We need a wheeled, height-adjustable stand for our customers' wrapping machines. They move one machine between packing lines, and the conveyors are never the same height. Today they use pallets and wedges. One person should roll the stand up, park it, set the height by hand with the machine on it, and start packing. Figure on 200 a year.

The machine weighs 86 kg, with its centre of gravity 350 mm above its base. It sits on two flat runners, 838 mm apart centre to centre and 400 mm long, and just lies there under its own weight. The underside of the runners has to stop anywhere from 780 to 960 mm above the floor, not in steps. The hand force must stay under 100 N, and the height must hold for weeks once it's set. The machine mustn't rock while it runs. People lean on these things, so twice the machine's weight must leave no lasting bend. At full height it must stay upright on a 10 degree tilt. It has to get through a 1.2 m aisle with the wheels pointing any way. Two people load it into a van without the machine, so keep it under 35 kg.

It lives indoors in a dry hall with cardboard dust, floor joints and the odd cable. The height gets changed a few times a week. We're a small steel welding shop: no press dies or moulds at this number, and the frames must come together in simple fixtures.

# The design

**What the stand has to carry**

The machine is 844 N. The part of the stand that rises adds about 110 N: 4.0 m of 50 mm tube at 2.4 kg/m, plus fittings. The lift therefore works against about 960 N, and against 1.8 kN with twice the machine's weight on top.

**1. One jack in the middle, four posts at the corners**

Lifting and guiding are separate jobs. Four sleeves on four posts take side loads and tilt, and a scissor jack takes only weight.
- Posts with pins and holes lose: somebody would have to hold 844 N while moving the pin, and the height would go in steps.
- A single upright screw would fit, but its crank would end up under the machine or need bevel gears. A scissor jack's screw lies flat and comes out at the side.

**2. An H-shaped base under the runners**

Two foot rails stand 838.2 mm apart, directly under the machine's runners, with one lower beam between them. The beam also carries the jack. A rectangular base would need that middle beam anyway, plus two more cross tubes, about 3.4 kg. The upper frame follows the same plan: two top rails on sleeves, a side tie between each pair of sleeves, and a lift beam between the ties.

The top rails are 432 mm long, to leave room for a stop at each end: a sawn piece of 10 mm square bar, 3 mm clear of the 400 mm runners. Bare rails would leave it to friction to keep the machine from sliding off forwards or backwards, and on a 10 degree tilt that takes a coefficient of at least 0.18.

**3. Sleeves that open downwards and don't bind**

The posts are 45 mm square tube and the sleeves 50 mm with a 1.6 mm wall. Sleeves outside and above keep dust from falling into the guide. The bare play is 1.8 mm. With 0.08 mm of powder on every face it is about 1.5 mm, or 0.74 mm each side. I allow each welded post 0.5 mm of error. A sleeve with a 2 mm wall would leave only 0.34 mm each side and could jam.

The posts are 400 mm long, so 143 mm stays inside the sleeves at full height. At the lowest setting the sleeves' mouths stop 15 mm above the foot rails, clear of the weld beads.

**4. Arms long enough to leave a margin**

The conveyors ask for 180 mm of travel. The arms run from 13.6 to 82.4 degrees, where 120 mm arms would give 181 mm and nothing for uneven floors. I take 160 mm, which gives 2 × 160 × (sin 82.4° − sin 13.6°) = 242 mm. The top then runs from 751 to 993 mm.

The arms are channels folded from 2.5 mm sheet. The upper pair is 34 mm wide and folds into the 40 mm lower pair. Gear teeth cut on the arm ends keep both sides within 1.6 degrees of each other, so the jack can't fold over sideways. The teeth have 1 mm of backlash, and within that the sleeves keep the jack's head in place.

**5. A screw that holds by itself**

Screw pull is load divided by tan(arm angle): 960 / 0.242 = 4.0 kN at the lowest setting. The thread is Tr12x2, with a lead angle of 3.3 degrees. A 3 mm pitch would save turns, but its 5.2 degrees comes close to the 5.9 degree friction angle of a well-greased thread (friction 0.1), and a running machine shakes.

With friction at 0.15 the torque is 4.0 kN × 5.5 mm × tan 12.1° = 4.7 N m. On the crank's 105 mm throw that is 45 N. A thrust ball bearing takes the pull, so its friction hardly adds to this.

**6. Stops on the screw**

The nut meets the screw's spread tip at the bottom of the travel and a stop sleeve at the top. A 5 mm spring pin fixes that sleeve to the screw and also keeps the screw from backing out if someone cranks down against a jammed frame.

**7. Clamping out the rock**

Two star knobs, one on each front post, press an M10 stud against the post. A hand's 5 N m gives about 5 / (0.2 × 0.010) = 2.5 kN. These two posts have a 2.5 mm wall so that the studs don't dent them. The studs pass just under the sleeves' mouths, through tapped pads 10 mm thick, so the sleeves need no holes.

**8. Wheels**

Four braked swivel casters with 150 mm wheels cross joints and cables better than small ones. They are rated at 135 kg each. If an uneven floor leaves the doubled load on two of them, each carries about 100 kg.

**Making it: 200 a year without dies**

- Tubes: S235 (lock posts S355), sawn square and drilled in a jig, MIG welded, powder coated. Where bolts and caster stems cross a tube, a steel spacer inside stops the nut from crushing it.
- Arms, saddle and jack foot: laser cut, then folded. The foot is a flat sole with two welded cheeks, which needs no press tool. Holes stay clear of the bends.
- Trunnions (the elbow pivots): turned and milled from S355. Their hollow ends are rolled over washers.
- Lead screw: S355 rod with a rolled thread.
- Crank: 8 mm C45 rod, bent soft, then hardened and tempered.
- Bought: casters, knobs, thrust bearing, plugs, spring pin, cap, fasteners.

**Putting it together**

1. Weld the base in a fixture that keeps the posts parallel.
2. Tack the upper frame on its own base with shims round the posts, then weld it, runner stops included. Try the fit, part the frames and coat them.
3. Weld the cheeks to the sole, the saddle to its top plate, and the thrust collar and drive eye to the screw. Rivet the arms into foot and saddle with the teeth in step. Join the elbows with the trunnions.
4. Pass the screw through bearing, cup, plain trunnion, stop sleeve and nut. Drive the pin, spread the tip, grease.
5. Bolt casters and jack to the base. Lower the upper frame over the posts and bolt it to the jack.
6. Fit plugs, knobs and crank. Run the full travel under load.

**Check against the brief**

- Height 780 to 960 mm, without steps: met, 751 to 993 mm.
- Hand force under 100 N: met by calculation, 45 N at the worst point. Sleeve friction under an off-centre machine comes on top and is to be tested.
- Holds for weeks: met by calculation at rest, since the friction angle exceeds the lead angle; with the machine shaking it, to be tested.
- Twice the weight: met by calculation at the lowest setting, where the screw pull is 7.4 kN.
  - Screw at its pin hole: 7.4 kN / 55 mm² = 135 MPa (S355).
  - Nut trunnion in bending: 3.7 kN × 13.7 mm / 244 mm³ = about 210 MPa (S355).
  - Arms at the lip reliefs, counting their flanges alone: about 150 MPa. Lower beam at its bolt holes, with the wheels turned out: 900 N × 399 mm / 2,960 mm³ = about 120 MPa. Both are S235.
- Upright at 10 degrees: met against tipping. The joint centre of gravity is about 1,115 mm up and the wheels touch at least 335 mm out, so it tips at almost 17 degrees. Missed against sliding sideways, where only friction holds the machine.
- 1.2 m aisle: met. It measures 1,056 by 955 mm with the wheels turned out, and 1,123 mm long with the crank held straight out.
- Under 35 kg: met, about 28.5 kg (frames 19.4, casters 5.4, jack and the rest 3.7).
- No rocking: missed so far, and to be tested once the clamps and casters named here are fitted. The knobs take up the play at the front posts only, and only from side to side; front to back, friction alone holds there. The back sleeves keep about 1.5 mm, so before release the back posts need clamps too, pressing front to back. The casters' brakes hold the wheels but not the swivels: with the wheels parallel, the stand can swing sideways on their 33 mm trail. It needs casters whose brakes lock both. The model has neither these nor the back clamps yet.
- Rolled up by one person, over joints and cables: to be tested with the machine on, about 115 kg in all.

Weak spots, of which I accept the first:
- Going from 780 to 960 mm takes 78 turns. One turn lifts 8 mm at the very bottom and 0.3 mm at the very top.
- The steel screw runs in a steel nut, greased and unsealed, in a dusty hall. Whether that lasts at a few changes a week isn't shown. At the lowest setting the threads press on each other with 4.0 kN / 294 mm² = about 14 MPa, and the wear under that is to be tested before release. If it is too much, the nut needs a bronze thread, in a thicker trunnion that has room for it, and the screw a cover.
- Protection against cranking up hard into a jam is missed. A strong person's 16 N m would pull the screw with about 13.5 kN, nearly twice the 7.4 kN checked above, and could bend the arms and trunnions. Before release the stand must get a limit on the lifting force itself, which stops the cranking before the jack or the beams bend, at every height, and keeps the machine up. A crank that slips at a set torque won't do: the 4.0 kN pull it must allow at the lowest setting would lift with 4.0 kN × tan 82.4° = 30 kN at the highest. Still to be worked out are the force at which the limit acts, above the 1.8 kN of the doubled load and below what bends the weakest part, and how it then blocks the crank.
- Sideways, only friction keeps the machine on the rails. On a 10 degree tilt that takes a coefficient of at least 0.18, which is to be tested on the powder coat. Whatever that shows, the top rails must get side stops for the runners before release. Where these stand depends on the runners' width, which the brief doesn't give and which has to be measured on the machine. The model doesn't have the side stops or the limit on the lifting force yet.

design.py (build123d, millimetres) builds the pieces and their assembly, and ends with product, the parts list, where each made piece names the folder of its shop programs. Part 1 of 2:

FILE: design.py
"""Adjustable lift cart: a tube frame on four braked casters, raised by a scissor jack."""
from math import acos, asin, atan2, cos, degrees, hypot, radians, sin, sqrt, tan

from build123d import *


INCH = 25.4
RATED_LOAD = 850  # N, a machine of 86 kg
RATED_STROKE = 241
CRANK_TORQUE, KNOB_TORQUE = 16, 5  # N m from a hand's full force

# Frames
BASE_TUBE, UPPER_TUBE, CORNER_R = 45, 50, 3.5
WALL = 1.6  # leaves a sleeve 1.8 of play on its post, 1.5 when both are coated
LOCK_WALL, LOCK_CORNER_R = 2.5, 5  # the two posts under the knobs' studs are thick, so as not to dent
SPAN, POST_PITCH = 33 * INCH, 14 * INCH  # between the centres of the posts, in x and y
FOOT_RAIL_L, TOP_RAIL_L = 31 * INCH, 17 * INCH
RUNNER_L, RUNNER_PLAY = 400, 3  # the machine's runners lie between stops at the top rails' ends
RUNNER_STOP, RUNNER_STOP_W = 10, 36  # square bar, short enough for weld beads on the rail's flat
RUNNER_STOP_Y = RUNNER_L / 2 + RUNNER_PLAY + RUNNER_STOP / 2
SLEEVE_L = 445
POST_L = 400  # over 140 stay in the sleeves at full height
LOWER_BEAM_L, LIFT_BEAM_L, TIE_L = SPAN - BASE_TUBE, SPAN - UPPER_TUBE, POST_PITCH - UPPER_TUBE
TIE_RISE = 120  # from the sleeve's mouth to the underside of the ties
VENT_D = 4  # vents each tie into the lift beam for welding
PLUG_HEAD = 4
PLUG_DEPTH, PLUG_WALL = 14, 2.5
STEM_Y, STEM_HOLE = FOOT_RAIL_L / 2 - INCH, 13  # clearance for M12 caster stems
FOOT_BOLT_X, TOP_BOLT_X, BOLT_HOLE = 53, 59, 9  # clearance for M8 bolts
SPACER_D, STEM_SPACER_D, SPACER_PLAY = 13, 18, 0.5  # spacers keep bolts and stems from crushing the tubes
WASHER_T, WIDE_WASHER_T = 1.6, 3

# Locks
PAD_W, PAD_L, PAD_T = 50, 57, 10
STUD_D, STUD_PITCH, STUD_L = 10, 1.5, 35  # M10
STUD_DROP, STUD_EDGE = 6, 16  # the stud passes under the sleeve's mouth, this far from the pad's lower edge
KNOB_D, KNOB_H, KNOB_HUB_D, KNOB_HUB_H, KNOB_LOBES = 60, 18, 34, 5, 5
KNOB_RIB_D, KNOB_RIB_L = 1.2, 11

# Jack
SHEET, BEND_R, PLAY = 2.5, 2.5, 0.5
ARM_L = 160
ARM_ANGLE = 44  # above the horizontal as drawn
UPPER_ARM_W = 34
LOWER_ARM_W = UPPER_ARM_W + 2 * (SHEET + PLAY)
WEB_DROP = 17  # from the line of the pivots to the back of the web
FLANGE_ROOT = WEB_DROP - SHEET - BEND_R
ARM_WAIST = 9
LIP_ROOT, LIP_H, LIP_ANGLE = 4, 5, 60
UPPER_LIP, LOWER_LIP = (28, 112), (24, 136)  # the upper lips end where the folded arms nest
UPPER_EAR_R, LOWER_EAR_R = 17, 18
WEB_END = ARM_L - 17
UPPER_WEB, LOWER_WEB = (0, WEB_END), (20, WEB_END)
UPPER_WEB_HOLE_X, LOWER_WEB_HOLE_X, WEB_HOLE = 17, 122, 9
MODULE, TEETH, SECTOR_TEETH, PRESSURE_ANGLE = 2.5, 14, 5, 20
BACKLASH, DEDENDUM = 1, 3.5  # the teeth stay free when the load takes up the pins' play
PIVOT_X = MODULE * TEETH / 2
FOOT_PIVOT_H, SADDLE_PIVOT_H = 27, 26.5
FOOT_L, FOOT_LAND = 138, 3
CHEEK_Y = LOWER_ARM_W / 2 + PLAY
CHEEK_FLAT, CHEEK_WING, CHEEK_FLARE, CHEEK_H, CHEEK_END_H = 30, 36, 18, 35, 5
SADDLE_L, SADDLE_W, SADDLE_H, SADDLE_CORNER = 56, LOWER_ARM_W, 39, 8
PLATE_L, PLATE_W, PLATE_T = 142, 50, 6
PIVOT_HOLE, TAIL_HOLE, ELBOW_HOLE, RUN = 8, 6, 22, 0.3
PIN_D, TAIL_D = PIVOT_HOLE - RUN, TAIL_HOLE - 0.2
PIN_HEAD_D, PIN_HEAD_H, PIN_RIM = 11, 2.5, 0.5
FOOT_GRIP = 2 * (CHEEK_Y + SHEET)
TRUNNION_D, TRUNNION_L = ELBOW_HOLE - RUN, LOWER_ARM_W + 2 * PLAY
SPIGOT_D, SPIGOT_L = 14.8, 2.5  # for ISO 7089 M14 washers
BOSS_D, BOSS_H, BOSS_BORE = 18, 1.5, 12.5  # a thin rim, rolled over by an orbital tool to spare the screw's hole
SEAT_X, SEAT_W, SCREW_HOLE = 8.5, 28.5, 12.5  # flats for the bearing's seat and the screw's stops
SCREW_D, SCREW_PITCH = 12, 2  # Tr12x2, which locks itself at a lead angle of 3.3 degrees
BEARING_D, BEARING_H = 26, 9  # 51101
BACKING_D, BACKING_T, BACKING_BORE, SKIRT_H = 28, 4, BEARING_D + 0.2, 6  # a cup backs, centres and covers the bearing
COLLAR_D, COLLAR_T = 28, 6
BEARING_X = SEAT_X + BACKING_T  # this and the next sizes run along the screw from the plain trunnion
COLLAR_X = BEARING_X + BEARING_H
SCREW_TAIL, THREAD_START, SCREW_REACH = 35, 50, 357
TIP_D, TIP_H = 14, 2.5  # the tip is peened over once it has passed the nut, and is the lower stop
THREAD_END = SCREW_REACH - TIP_H
STOP_D, STOP_BORE, STOP_L, STOP_START = 18, 12.4, 60, SEAT_X + RUN
STOP_END = STOP_START + STOP_L
STOP_PIN_D, STOP_PIN_X = 5, 34  # a spring pin through sleeve and shank, good for 17 kN, takes the screw's push
EYE_ROOT, EYE_X = COLLAR_X + COLLAR_T, 58  # the eye's root, and the middle of the bar that the hook hangs on
EYE_D = 8
EYE_R = (SCREW_D + EYE_D) / 2
EYE_LEG = EYE_X - EYE_R - EYE_ROOT

# Crank: its shaft points at the middle of the hook
CRANK_D, CRANK_R, HOOK_LEG, HOOK_ANGLE, NECK_ANGLE = 8, 15, 26, 160, 38
SHAFT_L, THROW_L, THROW_ANGLE, HANDLE_L = 196, 85, 76, 88
NECK_L = CRANK_R * (2 * cos(radians(NECK_ANGLE)) - 1) / sin(radians(NECK_ANGLE))
CRANK_PATH = [(HOOK_LEG, HOOK_ANGLE), (NECK_L, -NECK_ANGLE), (SHAFT_L, -THROW_ANGLE), (THROW_L, THROW_ANGLE), (HANDLE_L, 0)]
HOOK_HEADING = 180 + NECK_ANGLE - HOOK_ANGLE
GRIP_D, GRIP_BORE = 16, CRANK_D + 0.6
GRIP_L, GRIP_PLAY = 85, 0.5  # the grip spins between the bend and a push-on cap
CAP_D, CAP_H, CAP_DEPTH = 16, 5.5, 4.5

# Casters
CASTER_H, WHEEL_D, WHEEL_W, RIM_D, HUB_D = 196, 150, 50, 90, 32
TRAIL, CASTER_YAW = 33, 13
STEM_D, STEM_L, AXLE_D = 12, 65, 10
FORK_W, FORK_T, CUP_D, CUP_H = 70, 3, 64, 10
HOOD_Z, HOOD_REACH = 175, 68
DIMPLE_Y, DIMPLE_Z, DIMPLE_PITCH, DIMPLE_D = 17, 160, 16, 5
PEDAL_Y, PEDAL_Z, PEDAL_W, PEDAL_L, PEDAL_PIN = 56, 167, 54, 44, 5
SHOE_REACH, SHOE_D, BRAKE_ANGLE = 15, 6, 26  # the pedal's shoe bears on the tread
TREAD_PITCHES, TREAD_GROOVES, GROOVE_PITCH, TREAD_DEPTH = 30, 4, 9, 2.5
RIM_BOLTS, RIM_BOLT_R = 4, 26

# Heights as drawn
DECK_Z = CASTER_H + BASE_TUBE
ARM_RUN, ARM_RISE = ARM_L * cos(radians(ARM_ANGLE)), ARM_L * sin(radians(ARM_ANGLE))
ELBOW_X = PIVOT_X + ARM_RUN
FOOT_PIVOT_Z = DECK_Z + FOOT_PIVOT_H
SCREW_Z = FOOT_PIVOT_Z + ARM_RISE
SADDLE_PIVOT_Z = SCREW_Z + ARM_RISE
PLATE_Z = SADDLE_PIVOT_Z + SADDLE_PIVOT_H
BEAM_Z = PLATE_Z + PLATE_T
MOUTH_Z = BEAM_Z - TIE_RISE
STUD_Z = MOUTH_Z - STUD_DROP

# Travel: down until the nut meets the screw's tip, with the studs still on the posts; up until it meets the stop sleeve
LOW_ANGLE = degrees(acos(((THREAD_END - SEAT_X) / 2 - PIVOT_X) / ARM_L))
HIGH_ANGLE = degrees(acos(((STOP_END + SEAT_X) / 2 - PIVOT_X) / ARM_L))

# The crank's hook lies on the eye's bar, and its first corner on the lower beam
CORNER_X = 2 * CRANK_R * sin(radians(NECK_ANGLE)) + NECK_L * cos(radians(NECK_ANGLE)) + SHAFT_L
HOOK_Z = SCREW_Z + (EYE_D + CRANK_D) / 2 - CRANK_R
DROOP = degrees(atan2(CRANK_R, CORNER_X) + asin((HOOK_Z - DECK_Z - CRANK_R - CRANK_D / 2) / hypot(CORNER_X, CRANK_R)))

ON_FLOOR = (Align.CENTER, Align.CENTER, Align.MIN)
HANGING = (Align.CENTER, Align.CENTER, Align.MAX)


def polar(radius, angle):
    return radius * cos(radians(angle)), radius * sin(radians(angle))


def ring(outer_d, bore, height):
    with BuildPart() as part:
        Cylinder(outer_d / 2, height, align=ON_FLOOR)
        Hole(bore / 2)
    return part.part


# Frames

def tube(size, wall, length, corner_r=CORNER_R):
    """Square tube along x."""
    with BuildPart() as part:
        with BuildSketch(Plane.YZ):
            RectangleRounded(size, size, corner_r)
            RectangleRounded(size - 2 * wall, size - 2 * wall, corner_r - wall, mode=Mode.SUBTRACT)
        extrude(amount=length / 2, both=True)
    return part.part


def bolted_tube(size, length, bolt_x, hole_d, spacer_d):
    """Drilled for two bolts. The upper wall is opened for their spacers, which stand on the lower one."""
    with BuildPart() as part:
        add(tube(size, WALL, length))
        with Locations((0, 0, size / 2)), GridLocations(2 * bolt_x, 0, 2, 1):
            Hole(hole_d / 2)
            Hole((spacer_d + SPACER_PLAY) / 2, 2 * WALL)
    return part.part


def make_foot_rail():
    return bolted_tube(BASE_TUBE, FOOT_RAIL_L, STEM_Y, STEM_HOLE, STEM_SPACER_D)


def make_lower_beam():
    return bolted_tube(BASE_TUBE, LOWER_BEAM_L, FOOT_BOLT_X, BOLT_HOLE, SPACER_D)


def make_post():
    return tube(BASE_TUBE, WALL, POST_L)


def make_lock_post():
    return tube(BASE_TUBE, LOCK_WALL, POST_L, LOCK_CORNER_R)


def make_sleeve():
    return tube(UPPER_TUBE, WALL, SLEEVE_L)


def make_top_rail():
    return tube(UPPER_TUBE, WALL, TOP_RAIL_L)


def make_runner_stop():
    with BuildPart() as part:
        Box(RUNNER_STOP_W, RUNNER_STOP, RUNNER_STOP, align=ON_FLOOR)
    return part.part


def make_side_tie():
    with BuildPart() as part:
        add(tube(UPPER_TUBE, WALL, TIE_L))
        with Locations(Plane.XZ.offset(UPPER_TUBE / 2)):
            Hole(VENT_D / 2, 2 * WALL)
    return part.part


def make_lift_beam():
    return bolted_tube(UPPER_TUBE, LIFT_BEAM_L, TOP_BOLT_X, BOLT_HOLE, SPACER_D)


def make_stem_spacer():
    return ring(STEM_SPACER_D, STEM_HOLE, BASE_TUBE - WALL)


def make_foot_spacer():
    return ring(SPACER_D, BOLT_HOLE, BASE_TUBE - WALL)


def make_top_spacer():
    return ring(SPACER_D, BOLT_HOLE, UPPER_TUBE - WALL)


def make_lock_pad():
    with BuildPart() as part:
        with Locations((PAD_L / 2 - STUD_EDGE, 0)):
            Box(PAD_L, PAD_W, PAD_T, align=ON_FLOOR)
        Hole(STUD_D / 2)
    return part.part


# Jack

def tooth_half_angle(radius):
    """Half the angle that an involute tooth spans at this radius."""
    def involute(angle):
        return degrees(tan(angle) - angle)
    pressure = radians(PRESSURE_ANGLE)
    at_pitch = 90 / TEETH - degrees(BACKLASH / 4 / PIVOT_X)
    return at_pitch + involute(pressure) - involute(acos(PIVOT_X * cos(pressure) / radius))


def arm_flange(ear_r, lip, side):
    """A flange with its gear sector. The two sides are half a tooth apart, so an arm meshes with its own copy."""
    pitch = 360 / TEETH
    first = 90 + side * pitch / 4
    root, base, tip = PIVOT_X - DEDENDUM, PIVOT_X * cos(radians(PRESSURE_ANGLE)), PIVOT_X + MODULE
    flank = [(r, tooth_half_angle(r)) for r in (base, PIVOT_X + MODULE / 8, tip)]
    tooth = [(r, -a) for r, a in flank] + [(tip, 0)] + flank[::-1] + [(root, pitch / 2)]
    points = [polar(r, first + k * pitch + a) for k in range(SECTOR_TEETH) for r, a in tooth][:-1]
    throat = polar(root, first - pitch / 2)
    ear_start, ear_end = (ARM_L - sqrt(ear_r**2 - FLANGE_ROOT**2), -FLANGE_ROOT), (ARM_L, ear_r)
    with BuildSketch() as flange:
        with BuildLine():
            Line(throat, points[0])
            for k in range(0, len(points) - 2, 2):
                ThreePointArc(points[k:k + 3])
            Polyline(points[-1], (-PIVOT_HOLE, -FLANGE_ROOT), ear_start)
            ThreePointArc(ear_start, (ARM_L + ear_r, 0), ear_end)
            ThreePointArc(ear_end, (ARM_L / 2, ARM_WAIST), throat)
        make_face()
        Circle(PIVOT_HOLE / 2, mode=Mode.SUBTRACT)
        with Locations((ARM_L, 0)):
            Circle(ELBOW_HOLE / 2, mode=Mode.SUBTRACT)
        with Locations((lip[0], LIP_ROOT)):
            Rectangle(lip[1] - lip[0], ear_r, align=Align.MIN, mode=Mode.SUBTRACT)
        with Locations((lip[0] - SHEET / 2, LIP_ROOT + ear_r / 2), (lip[1] + SHEET / 2, LIP_ROOT + ear_r / 2)):
            SlotCenterToCenter(ear_r, SHEET, rotation=90, mode=Mode.SUBTRACT)
    return flange.sketch


def arm_lip(start, end):
    """A flared lip with its bend, along x. It grows from z = 0 and leans out over the flange's face at y = 0."""
    with BuildPart() as part:
        with BuildSketch(), Locations((start, 0)):
            Rectangle(end - start, SHEET, align=(Align.MIN, Align.MAX))
        revolve(axis=Axis((0, BEND_R, 0), (1, 0, 0)), revolution_arc=-LIP_ANGLE)
        extrude(part.faces().filter_by(GeomType.PLANE).sort_by(Axis.Z)[-1], LIP_H)
    return part.part


def channel_back(width, start, end):
    """The web of a channel with its two bends, along x, lying on z = 0."""
    with BuildPart() as part:
        with BuildSketch(Plane.YZ.offset(start)):
            with Locations((0, width / 2)):
                RectangleRounded(width, width, BEND_R + SHEET)
                RectangleRounded(width - 2 * SHEET, width - 2 * SHEET, BEND_R, mode=Mode.SUBTRACT)
            Rectangle(width, 2 * (BEND_R + SHEET), mode=Mode.INTERSECT)
        extrude(amount=end - start)
    return part.part


def arm(width, ear_r, web, lip, hole_x):
    with BuildPart() as part:
        with Locations((0, 0, -WEB_DROP)):
            add(channel_back(width, *web))
        with Locations((hole_x, 0)):
            Hole(WEB_HOLE / 2)
        for side in (-1, 1):
            with BuildSketch(Plane.XZ.offset(-side * (width - SHEET) / 2)):
                add(arm_flange(ear_r, lip, side))
            extrude(amount=SHEET / 2, both=True)
        flare = Pos(0, width / 2, LIP_ROOT) * arm_lip(*lip)
        add([flare, flare.mirror(Plane.XZ)])
    return part.part


def make_lower_arm():
    return arm(LOWER_ARM_W, LOWER_EAR_R, LOWER_WEB, LOWER_LIP, LOWER_WEB_HOLE_X)


def make_upper_arm():
    return arm(UPPER_ARM_W, UPPER_EAR_R, UPPER_WEB, UPPER_LIP, UPPER_WEB_HOLE_X)


def pin_holes(height, side=1):
    """One hole for a pin's shank and one for the other pin's tail."""
    with BuildSketch() as holes:
        for x, d in ((side * PIVOT_X, PIVOT_HOLE), (-side * PIVOT_X, TAIL_HOLE)):
            with Locations((x, height)):
                Circle(d / 2)
    return holes.sketch


def saddle_flange(side):
    with BuildSketch() as flange:
        with Locations((0, SHEET + BEND_R)):
            Rectangle(SADDLE_L, SADDLE_H - SHEET - BEND_R, align=(Align.CENTER, Align.MIN))
        fillet(flange.vertices().group_by(Axis.Y)[-1], SADDLE_CORNER)
        add(pin_holes(SADDLE_PIVOT_H, side), mode=Mode.SUBTRACT)
    return flange.sketch


def make_saddle():
    with BuildPart() as part:
        add(channel_back(SADDLE_W, -SADDLE_L / 2, SADDLE_L / 2))
        for side in (-1, 1):
            with BuildSketch(Plane.XZ.offset(-side * (SADDLE_W - SHEET) / 2)):
                add(saddle_flange(side))
            extrude(amount=SHEET / 2, both=True)
    return part.part


def make_top_plate():
    with BuildPart() as part:
        Box(PLATE_L, PLATE_W, PLATE_T, align=ON_FLOOR)
        with GridLocations(2 * TOP_BOLT_X, 0, 2, 1):
            Hole(BOLT_HOLE / 2)
    return part.part


def make_foot_sole():
    waist = CHEEK_Y + SHEET + FOOT_LAND
    end = waist + (FOOT_L / 2 - CHEEK_FLAT) * tan(radians(CHEEK_FLARE))
    half = [(-FOOT_L / 2, -end), (-CHEEK_FLAT, -waist), (CHEEK_FLAT, -waist), (FOOT_L / 2, -end)]
    with BuildPart() as part:
        with BuildSketch() as outline:
            Polygon(*half, *[(-x, -y) for x, y in half], align=None)
            fillet(outline.vertices(), FOOT_LAND)
            with GridLocations(2 * FOOT_BOLT_X, 0, 2, 1):
                Circle(BOLT_HOLE / 2, mode=Mode.SUBTRACT)
        extrude(amount=SHEET)
    return part.part


def cheek_wing():
    """A wing from the end of its bend, falling in an arc to the sole."""
    with BuildSketch() as wing:
        with BuildLine():
            Polyline((0, CHEEK_H), (0, 0), (CHEEK_WING, 0), (CHEEK_WING, CHEEK_END_H))
            TangentArc((0, CHEEK_H), (CHEEK_WING, CHEEK_END_H), tangent=polar(1, -10))
        make_face()
    return wing.sketch


def make_foot_cheek():
    """Lies on its inner face, the wings bent up; y is its height above the sole."""
    bend_axis = Axis((CHEEK_FLAT, 0, SHEET + BEND_R), (0, -1, 0))
    with BuildPart() as part:
        Box(CHEEK_FLAT, CHEEK_H, SHEET, align=Align.MIN)
        revolve(part.faces().sort_by(Axis.X)[-1], bend_axis, CHEEK_FLARE)
        extrude((Pos(CHEEK_FLAT, 0) * cheek_wing()).rotate(bend_axis, CHEEK_FLARE), SHEET,
                dir=Vector(0, 0, 1).rotate(Axis.Y, -CHEEK_FLARE))
        mirror(about=Plane.YZ)
        extrude(pin_holes(FOOT_PIVOT_H - SHEET), SHEET, mode=Mode.SUBTRACT)
    return part.part


def pin_head():
    with BuildPart() as part:
        with BuildSketch(Plane.XZ):
            with BuildLine():
                Polyline((0, PIN_HEAD_H), (0, 0), (PIN_HEAD_D / 2, 0), (PIN_HEAD_D / 2, PIN_RIM))
                TangentArc((0, PIN_HEAD_H), (PIN_HEAD_D / 2, PIN_RIM), tangent=(1, 0))
            make_face()
        revolve()
    return part.part


def pivot_pin(grip, riveted=True):
    # The shoulder keeps the riveted cheek off the arm
    with BuildPart() as part:
        add(pin_head(), rotation=(180, 0, 0))
        Cylinder(PIN_D / 2, grip - SHEET, align=ON_FLOOR)
        Cylinder(TAIL_D / 2, grip, align=ON_FLOOR)
        if riveted:
            with Locations((0, 0, grip)):
                add(pin_head())
    return part.part


def make_foot_pin():
    return pivot_pin(FOOT_GRIP)


def make_saddle_pin():
    return pivot_pin(SADDLE_W)


def rolled_rim():
    with BuildPart() as part:
        add(ring(BOSS_D, BOSS_BORE, BOSS_H))
        fillet(part.edges().group_by(Axis.Z)[-1], 1.2)
    return part.part


def trunnion(hole_d, rim):
    """Along z, with the screw's hole along x; the rim on each spigot holds a washer."""
    with BuildPart() as part:
        Cylinder(TRUNNION_D / 2, TRUNNION_L / 2, align=ON_FLOOR)
        Cylinder(SPIGOT_D / 2, TRUNNION_L / 2 + SPIGOT_L, align=ON_FLOOR)
        with Locations((0, 0, TRUNNION_L / 2 + SPIGOT_L)):
            add(rim)
        mirror(about=Plane.XY)
        with GridLocations(2 * SEAT_X + TRUNNION_D, 0, 2, 1):
            Box(TRUNNION_D, TRUNNION_D, SEAT_W, mode=Mode.SUBTRACT)
        with Locations(Plane.YZ):
            Hole(hole_d / 2)
    return part.part


def make_nut_trunnion():
    return trunnion(SCREW_D, rolled_rim())


def make_plain_trunnion():
    return trunnion(SCREW_HOLE, rolled_rim())


def make_lead_screw(tip_d=TIP_D, tip_h=TIP_H):
    with BuildPart() as part:
        with BuildSketch(Plane.XY.offset(-SCREW_TAIL)):
            Circle(SCREW_D / 2)
        extrude(amount=SCREW_TAIL + THREAD_END)
        with Locations((0, 0, THREAD_END)):
            Cylinder(tip_d / 2, tip_h, align=ON_FLOOR)
        rims = part.edges().filter_by(GeomType.CIRCLE).sort_by(Axis.Z)
        chamfer([rims[0], rims[-1]], 0.5)
        with Locations(Plane.XZ), Locations((0, STOP_PIN_X)):
            Hole(STOP_PIN_D / 2)
    return part.part


def make_bearing_cup():
    with BuildPart() as part:
        add(ring(BACKING_D, SCREW_HOLE, BACKING_T + SKIRT_H))
        with Locations((0, 0, BACKING_T + SKIRT_H)):
            Hole(BACKING_BORE / 2, SKIRT_H)
    return part.part


def make_thrust_collar():
    return ring(COLLAR_D, SCREW_D, COLLAR_T)

def make_stop_sleeve():
    with BuildPart() as part:
        add(ring(STOP_D, STOP_BORE, STOP_L))
        with Locations(Plane.XZ), Locations((0, STOP_PIN_X - STOP_START)):
            Hole(STOP_PIN_D / 2)
    return part.part


def make_drive_eye():
    """A loop of rod whose legs lie along the screw's tail and end on the collar, at x = 0."""
    with BuildPart() as part:
        with BuildLine() as path:
            Line((0, EYE_R), (-EYE_LEG, EYE_R))
            JernArc((-EYE_LEG, EYE_R), (-1, 0), EYE_R, 180)
            Line((-EYE_LEG, -EYE_R), (0, -EYE_R))
        with BuildSketch(Plane.YZ), Locations((EYE_R, 0)):
            Circle(EYE_D / 2)
        sweep(path=path.wire())
    return part.part


def crank_path():
    """The centre line in the xy plane, from the hook's tip; the origin is the middle of the hook."""
    start, heading = Vector(CRANK_R, -HOOK_LEG).rotate(Axis.Z, HOOK_HEADING - 90), HOOK_HEADING
    with BuildLine() as path:
        for length, angle in CRANK_PATH:
            start = PolarLine(start, length, heading) @ 1
            if angle:
                start = JernArc(start, polar(1, heading), CRANK_R, angle) @ 1
                heading += angle
    return path.wire()


def make_crank():
    path = crank_path()
    with BuildPart() as part:
        with BuildSketch(Plane(path @ 0, z_dir=path % 0)):
            Circle(CRANK_D / 2)
        sweep(path=path)
    return part.part

def make_grip():
    return ring(GRIP_D, GRIP_BORE, GRIP_L)


# Bought parts

def plug(size):
    with BuildPart() as part:
        with BuildSketch():
            RectangleRounded(size, size, CORNER_R)
        extrude(amount=PLUG_HEAD)
        fillet(part.edges().group_by(Axis.Z)[-1], 2)
        with BuildSketch():
            RectangleRounded(size - 2 * WALL, size - 2 * WALL, CORNER_R - WALL)
            Rectangle(size - 2 * (WALL + PLUG_WALL), size - 2 * (WALL + PLUG_WALL), mode=Mode.SUBTRACT)
        extrude(amount=-PLUG_DEPTH)
    return part.part


def make_stop_pin():
    return ring(STOP_PIN_D, STOP_PIN_D - 2, STOP_D)


def make_grip_cap():
    with BuildPart() as part:
        Cylinder(CAP_D / 2, CAP_H, align=HANGING)
        fillet(part.edges().sort_by(Axis.Z)[0], CAP_H / 2)
        Hole(CRANK_D / 2, CAP_DEPTH)
    return part.part


def make_knob_stud():
    with BuildPart() as part:
        Cylinder(STUD_D / 2, STUD_L, align=ON_FLOOR)
        chamfer(part.edges().sort_by(Axis.Z)[0], 1)
        with Locations((0, 0, STUD_L - 1)):
            Cylinder(KNOB_HUB_D / 4, 1, align=ON_FLOOR)
    return part.part


def make_knob_grip():
    with BuildPart() as part:
        with BuildSketch(Plane.XY.offset(KNOB_HUB_H)) as star:
            Circle(KNOB_D / 2)
            with PolarLocations(KNOB_D / 2 + 10, KNOB_LOBES):
                Circle(16, mode=Mode.SUBTRACT)
            fillet(star.vertices(), 7)
        extrude(amount=KNOB_H)
        fillet(part.edges().group_by(Axis.Z)[0] + part.edges().group_by(Axis.Z)[-1], 3)
        with Locations((0, 0, KNOB_HUB_H + KNOB_H / 2)), PolarLocations(KNOB_D / 2, KNOB_LOBES, 180 / KNOB_LOBES):
            Cylinder(KNOB_RIB_D / 2, KNOB_RIB_L)
        Cylinder(KNOB_HUB_D / 2, KNOB_HUB_H, align=ON_FLOOR)
        with BuildSketch():
            Circle(KNOB_HUB_D / 2 - 3)
            Circle(KNOB_HUB_D / 2 - 6, mode=Mode.SUBTRACT)
        extrude(amount=KNOB_HUB_H, mode=Mode.SUBTRACT)
    return part.part


def hexagon(flats, height):
    with BuildPart() as part:
        with BuildSketch():
            RegularPolygon(flats / 2, 6, major_radius=False)
        extrude(amount=height)
    return part.part


def bolt(d, length, flats, head_h):
    with BuildPart() as part:
        add(hexagon(flats, head_h))
        Cylinder(d / 2, length, align=HANGING)
    return part.part


def lock_nut(d, flats, hex_h, height):
    with BuildPart() as part:
        Cylinder(0.47 * flats, height, align=ON_FLOOR)
        fillet(part.edges().sort_by(Axis.Z)[-1], d / 8)
        add(hexagon(flats, hex_h))
        Hole(d / 2)
    return part.part


def make_caster_stem():
    """The caster's stem and fork share one origin, on the floor under the stem; the wheel trails toward -y."""
    with BuildPart() as part:
        with Locations((0, 0, CASTER_H)):
            Cylinder(CUP_D / 2, CUP_H, align=HANGING)
            fillet(part.edges().sort_by(Axis.Z)[-1], 7)
            Cylinder(STEM_D / 2, STEM_L, align=ON_FLOOR)
            Cylinder(STEM_D / 2, CUP_H + 8, align=HANGING)
        with Locations((0, 0, CASTER_H - CUP_H - 8)):
            Cylinder(STEM_D, 3, align=HANGING)
    return part.part


def make_caster_fork():
    crown_z, axle = CASTER_H - CUP_H, (-TRAIL, WHEEL_D / 2)
    inner = FORK_W - 2 * FORK_T
    with BuildPart() as part:
        with BuildSketch(Plane.XY.offset(HOOD_Z)):  # a pressed shell, round at the front
            Circle(FORK_W / 2)
            Rectangle(FORK_W, HOOD_REACH, align=(Align.CENTER, Align.MAX))
        extrude(amount=-HOOD_Z)
        with BuildSketch(Plane.XY.offset(HOOD_Z - FORK_T)):
            Circle(inner / 2)
            Rectangle(inner, HOOD_REACH, align=(Align.CENTER, Align.MAX))
        extrude(amount=-HOOD_Z, mode=Mode.SUBTRACT)
        with BuildSketch(Plane.YZ):  # legs and brake hood, seen from the side
            with BuildLine():
                Polyline((FORK_W / 2, 156), (FORK_W / 2, HOOD_Z), (-HOOD_REACH, HOOD_Z), (-HOOD_REACH, PEDAL_Z - 4),
                         (-TRAIL - 4, 153), (-TRAIL - 13, WHEEL_D / 2))
                ThreePointArc((-TRAIL - 13, WHEEL_D / 2), (-TRAIL, WHEEL_D / 2 - 13), (-TRAIL + 12, WHEEL_D / 2 - 5))
                Polyline((-TRAIL + 12, WHEEL_D / 2 - 5), (16, 138), (FORK_W / 2, 156))
            make_face()
        extrude(amount=FORK_W, both=True, mode=Mode.INTERSECT)
        with BuildPart() as crown:
            with Locations((0, 0, HOOD_Z)):
                Cylinder(FORK_W / 2, crown_z - HOOD_Z, align=ON_FLOOR)
            fillet(crown.edges().sort_by(Axis.Z)[-1], 7)
        with BuildSketch(Plane.YZ):  # bump over the brake's cam
            with Locations((-PEDAL_Y + 4, HOOD_Z)):
                Ellipse(10, 5)
                Rectangle(20, 5, align=(Align.CENTER, Align.MAX), mode=Mode.SUBTRACT)
        extrude(amount=13, both=True)
        with Locations((0, 0, crown_z - 7.9)):
            Cylinder(STEM_D + 1, 20, align=HANGING, mode=Mode.SUBTRACT)
            Cylinder(STEM_D / 2 + 0.1, 20, align=ON_FLOOR, mode=Mode.SUBTRACT)
        with Locations(Plane.YZ):
            with Locations((-PEDAL_Y, PEDAL_Z)):
                Cylinder(PEDAL_PIN / 2, FORK_W + 2)
            with Locations([(-DIMPLE_Y, DIMPLE_Z, s * FORK_W / 2) for s in (-1, 1)]), GridLocations(DIMPLE_PITCH, 0, 2, 1):
                Sphere(DIMPLE_D / 2, mode=Mode.SUBTRACT)
            with Locations((*axle, FORK_W / 2)):
                add(bolt(AXLE_D, FORK_W + 15, 16, 7))
            with Locations((*axle, -FORK_W / 2 - 10)):
                add(hexagon(16, 10))
    return part.part


def make_caster_pedal():
    with BuildPart() as part:
        with BuildSketch(Plane.XY.offset(-1)) as tongue:
            Rectangle(PEDAL_W, PEDAL_L, align=(Align.CENTER, Align.MAX))
            fillet(tongue.vertices().group_by(Axis.Y)[0], 10)
        extrude(amount=2.5)
        with BuildSketch(Plane.YZ):
            SlotCenterPoint((-SHOE_REACH, -(SHOE_REACH + SHOE_D / 2) / 2), (-SHOE_REACH, -SHOE_REACH), SHOE_D)
        extrude(amount=15, both=True)
        with Locations(Plane.YZ):
            Cylinder(PEDAL_PIN / 2 + 2, FORK_W - 2 * FORK_T - 0.4)
            Hole(PEDAL_PIN / 2 + 0.1)
    return part.part


def make_caster_rim():
    hub_w = FORK_W - 2 * FORK_T - 0.4
    with BuildPart() as part:
        with BuildSketch(Plane.XZ):
            Polygon((AXLE_D / 2 + 0.05, 0), (RIM_D / 2, 0), (RIM_D / 2, 21), (RIM_D / 2 - 4, 21), (RIM_D / 2 - 10, 3),
                    (HUB_D / 2, 3), (HUB_D / 2, hub_w / 2), (AXLE_D / 2 + 0.05, hub_w / 2), align=None)
        revolve()
        with Locations((0, 0, 3)), PolarLocations(RIM_BOLT_R, RIM_BOLTS):
            add(hexagon(10, 5))
        mirror(about=Plane.XY)
    return part.part


def make_caster_tyre():
    step = WHEEL_D / 2 * tan(radians(180 / TREAD_PITCHES))
    with BuildPart() as tread:  # one pitch: four zigzag grooves and a notch in each shoulder
        with BuildSketch(Plane.YZ.offset(WHEEL_D / 2 - TREAD_DEPTH)):
            with GridLocations(0, GROOVE_PITCH, 1, TREAD_GROOVES):
                Polygon((-step, -2.2), (0, 0.6), (step, -2.2), (step, -0.6), (0, 2.2), (-step, -0.6), align=None)
        extrude(amount=TREAD_DEPTH + 1)
        with Locations([(WHEEL_D / 2 - 4, 0, s * (WHEEL_W / 2 - 1)) for s in (-1, 1)]):
            Box(10, 2.5, 8)
    with BuildPart() as part:
        with BuildSketch(Plane.XZ) as section:
            with Locations((RIM_D / 2, 0)):
                Rectangle((WHEEL_D - RIM_D) / 2, WHEEL_W, align=(Align.MIN, Align.CENTER))
            fillet(section.vertices().group_by(Axis.X)[-1], 10)
            chamfer(section.vertices().group_by(Axis.X)[0], 4)
        revolve()
        with PolarLocations(0, TREAD_PITCHES):
            add(tread.part, mode=Mode.SUBTRACT)
    return part.part


if __name__ == "__main__":
    SIDES = (-1, 1)
    ALONG_Y, UPRIGHT, Z_TO_X, Z_TO_Y = Rot(0, 0, 90), Rot(0, -90, 0), Rot(0, 90, 0), Rot(-90, 0, 0)
    halves = [Rot(0, 0, 180), Rot(0, 0, 0)]  # left, right
    posts = [Pos(sx * SPAN / 2, sy * POST_PITCH / 2) for sx in SIDES for sy in SIDES]
    front_posts, back_posts = posts[0::2], posts[1::2]
    casters = [Pos(sx * SPAN / 2, sy * STEM_Y) * Rot(0, 0, CASTER_YAW) for sx in SIDES for sy in SIDES]
    wheel = Pos(0, -TRAIL, WHEEL_D / 2) * Z_TO_X
    pedal = Pos(0, -PEDAL_Y, PEDAL_Z)
    locks = [Location(Plane((s * SPAN / 2, -POST_PITCH / 2, STUD_Z), (0, 0, 1), (-s, 0, 0))) for s in SIDES]
    foot_bolts = [Pos(s * FOOT_BOLT_X, 0) for s in SIDES]
    top_bolts = [Pos(s * TOP_BOLT_X, 0) for s in SIDES]
    elbows = [Pos(s * ELBOW_X, 0, SCREW_Z) * Z_TO_Y for s in SIDES]
    screw = Pos(-ELBOW_X, 0, SCREW_Z) * Z_TO_X
    crank = Pos(-ELBOW_X - EYE_X, 0, HOOK_Z) * Rot(90, 0, DROOP)
    handle = crank * Pos(crank_path() @ 1) * Z_TO_X * Pos(0, 0, CAP_DEPTH)
    rail_z, top_z, beam_z = DECK_Z - BASE_TUBE / 2, MOUTH_Z + SLEEVE_L + UPPER_TUBE / 2, BEAM_Z + UPPER_TUBE / 2

    foot_rail, post, sleeve, top_rail, side_tie = make_foot_rail(), make_post(), make_sleeve(), make_top_rail(), make_side_tie()
    lock_post, lock_pad, knob_stud, knob_grip = make_lock_post(), make_lock_pad(), make_knob_stud(), make_knob_grip()
    cheek, lower_arm, upper_arm = make_foot_cheek(), make_lower_arm(), make_upper_arm()
    foot_pin, saddle_pin = make_foot_pin(), make_saddle_pin()
    stem, fork, brake, rim, tyre = make_caster_stem(), make_caster_fork(), make_caster_pedal(), make_caster_rim(), make_caster_tyre()
    stem_spacer, foot_spacer, top_spacer = make_stem_spacer(), make_foot_spacer(), make_top_spacer()
    foot_plug, top_plug, runner_stop = plug(BASE_TUBE), plug(UPPER_TUBE), make_runner_stop()
    washer, wide_washer, elbow_washer = ring(16, 8.4, WASHER_T), ring(37, 13, WIDE_WASHER_T), ring(28, 15, SPIGOT_L)
    foot_bolt, top_bolt = bolt(8, 60, 13, 5.3), bolt(8, 70, 13, 5.3)
    nut, stem_nut = lock_nut(8, 13, 6.8, 9.2), lock_nut(STEM_D, 18, 10.8, 14.4)

    assembly = Compound(children=[
        *[Pos(s * SPAN / 2, 0, rail_z) * ALONG_Y * foot_rail for s in SIDES],  # Foot rail
        Pos(0, 0, rail_z) * make_lower_beam(),  # Lower beam-1
        *[at * Pos(0, 0, DECK_Z + POST_L / 2) * UPRIGHT * lock_post for at in front_posts],  # Lock post
        *[at * Pos(0, 0, DECK_Z + POST_L / 2) * UPRIGHT * post for at in back_posts],  # Post
        *[at * Pos(0, 0, MOUTH_Z + SLEEVE_L / 2) * UPRIGHT * sleeve for at in posts],  # Sleeve
        *[Pos(s * SPAN / 2, 0, top_z) * ALONG_Y * top_rail for s in SIDES],  # Top rail
        *[Pos(sx * SPAN / 2, sy * RUNNER_STOP_Y, top_z + UPPER_TUBE / 2) * runner_stop for sx in SIDES for sy in SIDES],  # Runner stop
        *[half * Pos(SPAN / 2, 0, beam_z) * Rot(0, 0, -90) * side_tie for half in halves],  # Side tie
        Pos(0, 0, beam_z) * make_lift_beam(),  # Lift beam-1
        *[Pos(sx * SPAN / 2, sy * FOOT_RAIL_L / 2, rail_z) * Rot(-90 * sy, 0, 0) * foot_plug for sx in SIDES for sy in SIDES],  # Foot plug
        *[Pos(sx * SPAN / 2, sy * TOP_RAIL_L / 2, top_z) * Rot(-90 * sy, 0, 0) * top_plug for sx in SIDES for sy in SIDES],  # Top plug
        *[at * Pos(0, 0, UPPER_TUBE / 2) * lock_pad for at in locks],  # Lock pad
        *[at * Pos(0, 0, BASE_TUBE / 2) * knob_stud for at in locks],  # Knob stud
        *[at * Pos(0, 0, BASE_TUBE / 2 + STUD_L) * knob_grip for at in locks],  # Knob grip
        Pos(0, 0, DECK_Z) * make_foot_sole(),  # Foot sole-1
        *[half * Pos(0, -CHEEK_Y, DECK_Z + SHEET) * Rot(90, 0, 0) * cheek for half in halves],  # Foot cheek
        *[half * Pos(PIVOT_X, 0, FOOT_PIVOT_Z) * Rot(0, -ARM_ANGLE, 0) * lower_arm for half in halves],  # Lower arm
        *[half * Pos(PIVOT_X, -FOOT_GRIP / 2, FOOT_PIVOT_Z) * Z_TO_Y * foot_pin for half in halves],  # Foot pin
        *[half * Pos(PIVOT_X, 0, SADDLE_PIVOT_Z) * Rot(180, -ARM_ANGLE, 0) * upper_arm for half in halves],  # Upper arm
        *[half * Pos(PIVOT_X, -SADDLE_W / 2, SADDLE_PIVOT_Z) * Z_TO_Y * saddle_pin for half in halves],  # Saddle pin
        Pos(0, 0, PLATE_Z) * Rot(180, 0, 0) * make_saddle(),  # Saddle-1
        Pos(0, 0, PLATE_Z) * make_top_plate(),  # Top plate-1
        elbows[0] * make_plain_trunnion(),  # Plain trunnion-1
        elbows[1] * make_nut_trunnion(),  # Nut trunnion-1
        *[at * Rot(flip, 0, 0) * Pos(0, 0, TRUNNION_L / 2) * elbow_washer for at in elbows for flip in (180, 0)],  # Elbow washer
        screw * make_lead_screw(),  # Lead screw-1
        screw * Pos(0, 0, -SEAT_X) * Rot(180, 0, 0) * make_bearing_cup(),  # Bearing cup-1
        screw * Pos(0, 0, -BEARING_X - BEARING_H / 2) * ring(BEARING_D, SCREW_D + 1, BEARING_H / 2),  # Bearing housing ring-1
        screw * Pos(0, 0, -COLLAR_X) * ring(BEARING_D, SCREW_D, BEARING_H / 2),  # Bearing shaft ring-1
        screw * Pos(0, 0, -EYE_ROOT) * make_thrust_collar(),  # Thrust collar-1
        screw * Pos(0, 0, STOP_START) * make_stop_sleeve(),  # Stop sleeve-1
        screw * Pos(0, -STOP_D / 2, STOP_PIN_X) * Z_TO_Y * make_stop_pin(),  # Stop pin-1
        Pos(-ELBOW_X - EYE_ROOT, 0, SCREW_Z) * make_drive_eye(),  # Drive eye-1
        crank * make_crank(),  # Crank-1
        handle * Pos(0, 0, GRIP_PLAY) * make_grip(),  # Grip-1
        handle * make_grip_cap(),  # Grip cap-1
        *[at * Pos(0, 0, CASTER_H + WALL) * stem_spacer for at in casters],  # Stem spacer
        *[at * Pos(0, 0, CASTER_H + WALL) * foot_spacer for at in foot_bolts],  # Foot spacer
        *[at * Pos(0, 0, BEAM_Z + WALL) * top_spacer for at in top_bolts],  # Top spacer
        *[at * Pos(0, 0, CASTER_H) * Rot(180, 0, 0) * foot_bolt for at in foot_bolts],  # Foot bolt
        *[at * Pos(0, 0, BEAM_Z + UPPER_TUBE + WASHER_T) * top_bolt for at in top_bolts],  # Top bolt
        *[at * Pos(0, 0, DECK_Z + SHEET) * washer for at in foot_bolts],  # Washer
        *[at * Pos(0, 0, BEAM_Z + UPPER_TUBE) * washer for at in top_bolts],  # Washer
        *[at * Pos(0, 0, DECK_Z + SHEET + WASHER_T) * nut for at in foot_bolts],  # Nut
        *[at * Pos(0, 0, PLATE_Z) * Rot(180, 0, 0) * nut for at in top_bolts],  # Nut
        *[at * stem for at in casters],  # Caster stem
        *[at * fork for at in casters],  # Caster fork
        *[at * pedal * brake for at in casters],  # Caster pedal
        *[at * wheel * rim for at in casters],  # Caster rim
        *[at * wheel * tyre for at in casters],  # Caster tyre
        *[at * Pos(0, 0, DECK_Z) * wide_washer for at in casters],  # Stem washer
        *[at * Pos(0, 0, DECK_Z + WIDE_WASHER_T) * stem_nut for at in casters],  # Stem nut
    ])

    def made(name, material="mild steel S235", finish="black paint", **more):
        return {name: {"folder": name.lower().replace(" ", "_"), "material": material, "finish": finish, **more}}

    def bought(name, what, finish="zinc steel", **more):
        return {name: {"bought": what, "finish": finish, **more}}

    def thread(male, d, pitch, start, end):
        return [{"male": male, "d": d, "pitch": pitch, "from": start, "to": end}]

    def copies(name, *numbers):
        return [f"{name}-{n}" for n in numbers]

    def hinge(name, on, moves, at, axis=(0, 1, 0), **more):
        return {"name": name, "type": "hinge", "on": on, "moves": moves, "at": at, "axis": axis, **more}

    def put(names, way=None, travel=0):
        return {"put": names, **({"from": way, "travel": travel} if way else {})}

    def lift_at(angle):
        return 2 * (ARM_L * sin(radians(angle)) - ARM_RISE)

    def turns_at(angle):
        return 2 * (ARM_RUN - ARM_L * cos(radians(angle))) / SCREW_PITCH * 360

    FOUR = (1, 2, 3, 4)
    LEFT, RIGHT, FRONT, BACK, DOWN, UP = (-1, 0, 0), (1, 0, 0), (0, -1, 0), (0, 1, 0), (0, 0, -1), (0, 0, 1)
    CASTER = "swivel caster 150 x 50 with wheel brake, M12 stem, 135 kg"
    KNOB, BEARING = "star knob 60 with M10 x 35 stud", "thrust ball bearing 51101"
    CASTER_PARTS = ("Caster stem", "Caster fork", "Caster pedal", "Caster rim", "Caster tyre")
    axle = (*polar(1, CASTER_YAW), 0)
    outward = (-cos(radians(DROOP)), 0, -sin(radians(DROOP)))
    ready = {"left knob": -360, "right knob": -360, "crank": DROOP}

    product = {
        "name": "Adjustable lift cart",
        "yearly": 200,
        "pieces": {
            **made("Foot rail"), **made("Lower beam"), **made("Post"), **made("Lock post", "structural steel S355"),
            **made("Sleeve"), **made("Top rail"), **made("Runner stop"), **made("Side tie"), **made("Lift beam"),
            **made("Lock pad", threads=thread(False, STUD_D, STUD_PITCH, (0, 0, 0), (0, 0, PAD_T))),
            **made("Foot sole"), **made("Foot cheek"), **made("Lower arm"), **made("Upper arm"),
            **made("Saddle"), **made("Top plate"),
            **made("Foot pin", finish="blackened steel", set=True),
            **made("Saddle pin", finish="blackened steel", set=True),
            **made("Plain trunnion", "structural steel S355", "blackened steel", set=True),
            **made("Nut trunnion", "structural steel S355", "blackened steel", set=True,
                   threads=thread(False, SCREW_D, SCREW_PITCH, (-SEAT_X, 0, 0), (SEAT_X, 0, 0))),
            **made("Lead screw", "structural steel S355", "blackened steel", set=True,
                   threads=thread(True, SCREW_D, SCREW_PITCH, (0, 0, THREAD_START), (0, 0, THREAD_END))),
            **made("Bearing cup", finish="blackened steel"),
            **made("Thrust collar", finish="blackened steel"), **made("Drive eye", "structural steel S355", "blackened steel"),
            **made("Stop sleeve", "structural steel S355", "zinc steel"), **made("Stem spacer", finish="zinc steel"),
            **made("Foot spacer", finish="zinc steel"), **made("Top spacer", finish="zinc steel"),
            **made("Crank", "steel C45"), **made("Grip", "acetal (POM)", "#f2d21b plastic"),
            **bought("Stop pin", "spring pin ISO 8752 5 x 18"), **bought("Grip cap", "capped push-on clip for 8 mm rod", grams=2),
            **bought("Foot plug", "ribbed plug for 45 mm square tube", "black plastic", material="LDPE"),
            **bought("Top plug", "ribbed plug for 50 mm square tube", "black plastic", material="LDPE"),
            **bought("Knob stud", KNOB, threads=thread(True, STUD_D, STUD_PITCH, (0, 0, 0), (0, 0, STUD_L - 1))),
            **bought("Knob grip", KNOB, "black plastic", material="PA6"),
            **bought("Bearing housing ring", BEARING, "steel"), **bought("Bearing shaft ring", BEARING, "steel"),
            **bought("Elbow washer", "ISO7089 M14", "blackened steel"),
            **bought("Foot bolt", "ISO4017 M8x60"), **bought("Top bolt", "ISO4017 M8x70"),
            **bought("Washer", "ISO7089 M8"), **bought("Nut", "ISO7040 M8"),
            **bought("Stem washer", "wide washer ISO 7093 M12"), **bought("Stem nut", "ISO7040 M12"),
            **bought("Caster stem", CASTER, grams=180, threads=thread(True, STEM_D, 1.75, (0, 0, CASTER_H), (0, 0, CASTER_H + STEM_L))),
            **bought("Caster fork", CASTER, grams=520), **bought("Caster pedal", CASTER, grams=50),
            **bought("Caster rim", CASTER, grams=300),
            **bought("Caster tyre", CASTER, "black rubber", material="rubber", grams=300),
        },

        "bodies": {
            "base": ["Lower beam-1"],
            "upper frame": [*copies("Sleeve", *FOUR), *copies("Top rail", 1, 2), *copies("Side tie", 1, 2), "Lift beam-1",
                            *copies("Runner stop", *FOUR),
                            *copies("Top plug", *FOUR), *copies("Lock pad", 1, 2), "Top plate-1", "Saddle-1",
                            *copies("Saddle pin", 1, 2), *copies("Top spacer", 1, 2), *copies("Top bolt", 1, 2),
                            *copies("Washer", 3, 4), *copies("Nut", 3, 4)],
            "left lower arm": ["Lower arm-1"], "right lower arm": ["Lower arm-2"],
            "left upper arm": ["Upper arm-1"], "right upper arm": ["Upper arm-2"],
            "plain trunnion": ["Plain trunnion-1", "Bearing cup-1", "Bearing housing ring-1", *copies("Elbow washer", 1, 2)],
            "nut": ["Nut trunnion-1", *copies("Elbow washer", 3, 4)],
            "screw": ["Lead screw-1", "Thrust collar-1", "Drive eye-1", "Bearing shaft ring-1", "Stop sleeve-1", "Stop pin-1"],
            "crank": ["Crank-1", "Grip cap-1"], "grip": ["Grip-1"],
            "left knob": ["Knob stud-1", "Knob grip-1"], "right knob": ["Knob stud-2", "Knob grip-2"],
            **{f"fork {n}": [f"Caster fork-{n}"] for n in FOUR},
            **{f"pedal {n}": [f"Caster pedal-{n}"] for n in FOUR},
            **{f"wheel {n}": [f"Caster rim-{n}", f"Caster tyre-{n}"] for n in FOUR},
        },

        # MIG welds. The upper frame is tacked on its own base, with shims round the posts. The pads are welded at their
        # sides and top, and the seams on the lock posts' inner faces are dressed flush for the studs.
        "joins": [
            *[["Lower beam-1", f"Foot rail-{n}", "weld"] for n in (1, 2)],
            *[[f"{upright}-{n}", f"Foot rail-{n}", "weld"] for n in (1, 2) for upright in ("Lock post", "Post")],
            *[[f"Sleeve-{n}", f"{rail}-{(n + 1) // 2}", "weld"] for n in FOUR for rail in ("Top rail", "Side tie")],
            *[["Lift beam-1", f"Side tie-{n}", "weld"] for n in (1, 2)],
            ["Lock pad-1", "Sleeve-1", "weld"], ["Lock pad-2", "Sleeve-3", "weld"],
            # The runner stops are welded at their short ends, so that no bead lies under a runner
            *[[f"Runner stop-{n}", f"Top rail-{(n + 1) // 2}", "weld"] for n in FOUR],
            *[[f"Foot plug-{n}", f"Foot rail-{(n + 1) // 2}", "press"] for n in FOUR],
            *[[f"Top plug-{n}", f"Top rail-{(n + 1) // 2}", "press"] for n in FOUR],
            *[[f"Foot cheek-{n}", "Foot sole-1", "weld"] for n in (1, 2)], ["Saddle-1", "Top plate-1", "weld"],
            ["Foot pin-1", "Foot cheek-2", "stake"], ["Foot pin-2", "Foot cheek-1", "stake"],
            *[[f"Saddle pin-{n}", "Saddle-1", "stake"] for n in (1, 2)],
            *[["Plain trunnion-1" if n < 3 else "Nut trunnion-1", f"Elbow washer-{n}", "stake"] for n in FOUR],
            ["Thrust collar-1", "Lead screw-1", "weld"], ["Drive eye-1", "Thrust collar-1", "weld"], ["Drive eye-1", "Lead screw-1", "weld"],
            ["Stop pin-1", "Lead screw-1", "press"], ["Stop pin-1", "Stop sleeve-1", "press"], ["Grip cap-1", "Crank-1", "clamp"],
        ],
        "joints": [
            # The thread holds the height; the knobs take out the sleeves' play and add friction
            {"name": "lift", "type": "slide", "on": "base", "moves": "upper frame", "at": (0, 0, BEAM_Z), "axis": UP,
             "range": [lift_at(LOW_ANGLE), lift_at(HIGH_ANGLE)], "after": ready, "holds_by": ["Knob stud-1", "Lock post-1"]},
            hinge("left lower arm", "base", "left lower arm", (-PIVOT_X, 0, FOOT_PIVOT_Z)),
            hinge("right lower arm", "base", "right lower arm", (PIVOT_X, 0, FOOT_PIVOT_Z)),
            hinge("left upper arm", "upper frame", "left upper arm", (-PIVOT_X, 0, SADDLE_PIVOT_Z)),
            hinge("right upper arm", "upper frame", "right upper arm", (PIVOT_X, 0, SADDLE_PIVOT_Z)),
            hinge("nut", "right lower arm", "nut", (ELBOW_X, 0, SCREW_Z)),
            {"name": "screw", "type": "screw", "on": "nut", "moves": "screw", "at": (ELBOW_X, 0, SCREW_Z), "axis": RIGHT,
             "pitch": SCREW_PITCH, "range": [turns_at(LOW_ANGLE), turns_at(HIGH_ANGLE)], "after": ready,
             "holds_by": ["Lead screw-1", "Nut trunnion-1"]},
            hinge("plain trunnion", "left lower arm", "plain trunnion", (-ELBOW_X, 0, SCREW_Z)),
            # The open hook swings freely in the eye
            hinge("crank", "screw", "crank", crank.position, range=[0, DROOP], slack=True, lifts_off=True, holds_by="hand"),
            hinge("grip", "crank", "grip", (handle * Pos(0, 0, GRIP_L / 2)).position, outward),
            *[{"name": knob, "type": "screw", "on": "upper frame", "moves": knob, "at": at.position, "axis": way,
               "pitch": STUD_PITCH, "range": [-3600, 0], "comes_out": True}
              for knob, at, way in zip(("left knob", "right knob"), locks, (LEFT, RIGHT))],
            *[hinge(f"swivel {n}", "base", f"fork {n}", at.position + (0, 0, CASTER_H - CUP_H), UP) for n, at in zip(FOUR, casters)],
            *[hinge(f"wheel {n}", f"fork {n}", f"wheel {n}", (at * wheel).position, axle) for n, at in zip(FOUR, casters)],
            *[hinge(f"brake {n}", f"fork {n}", f"pedal {n}", (at * pedal).position, axle, range=[0, BRAKE_ANGLE],
                    holds_by=[f"Caster pedal-{n}", f"Caster fork-{n}"]) for n, at in zip(FOUR, casters)],
        ],
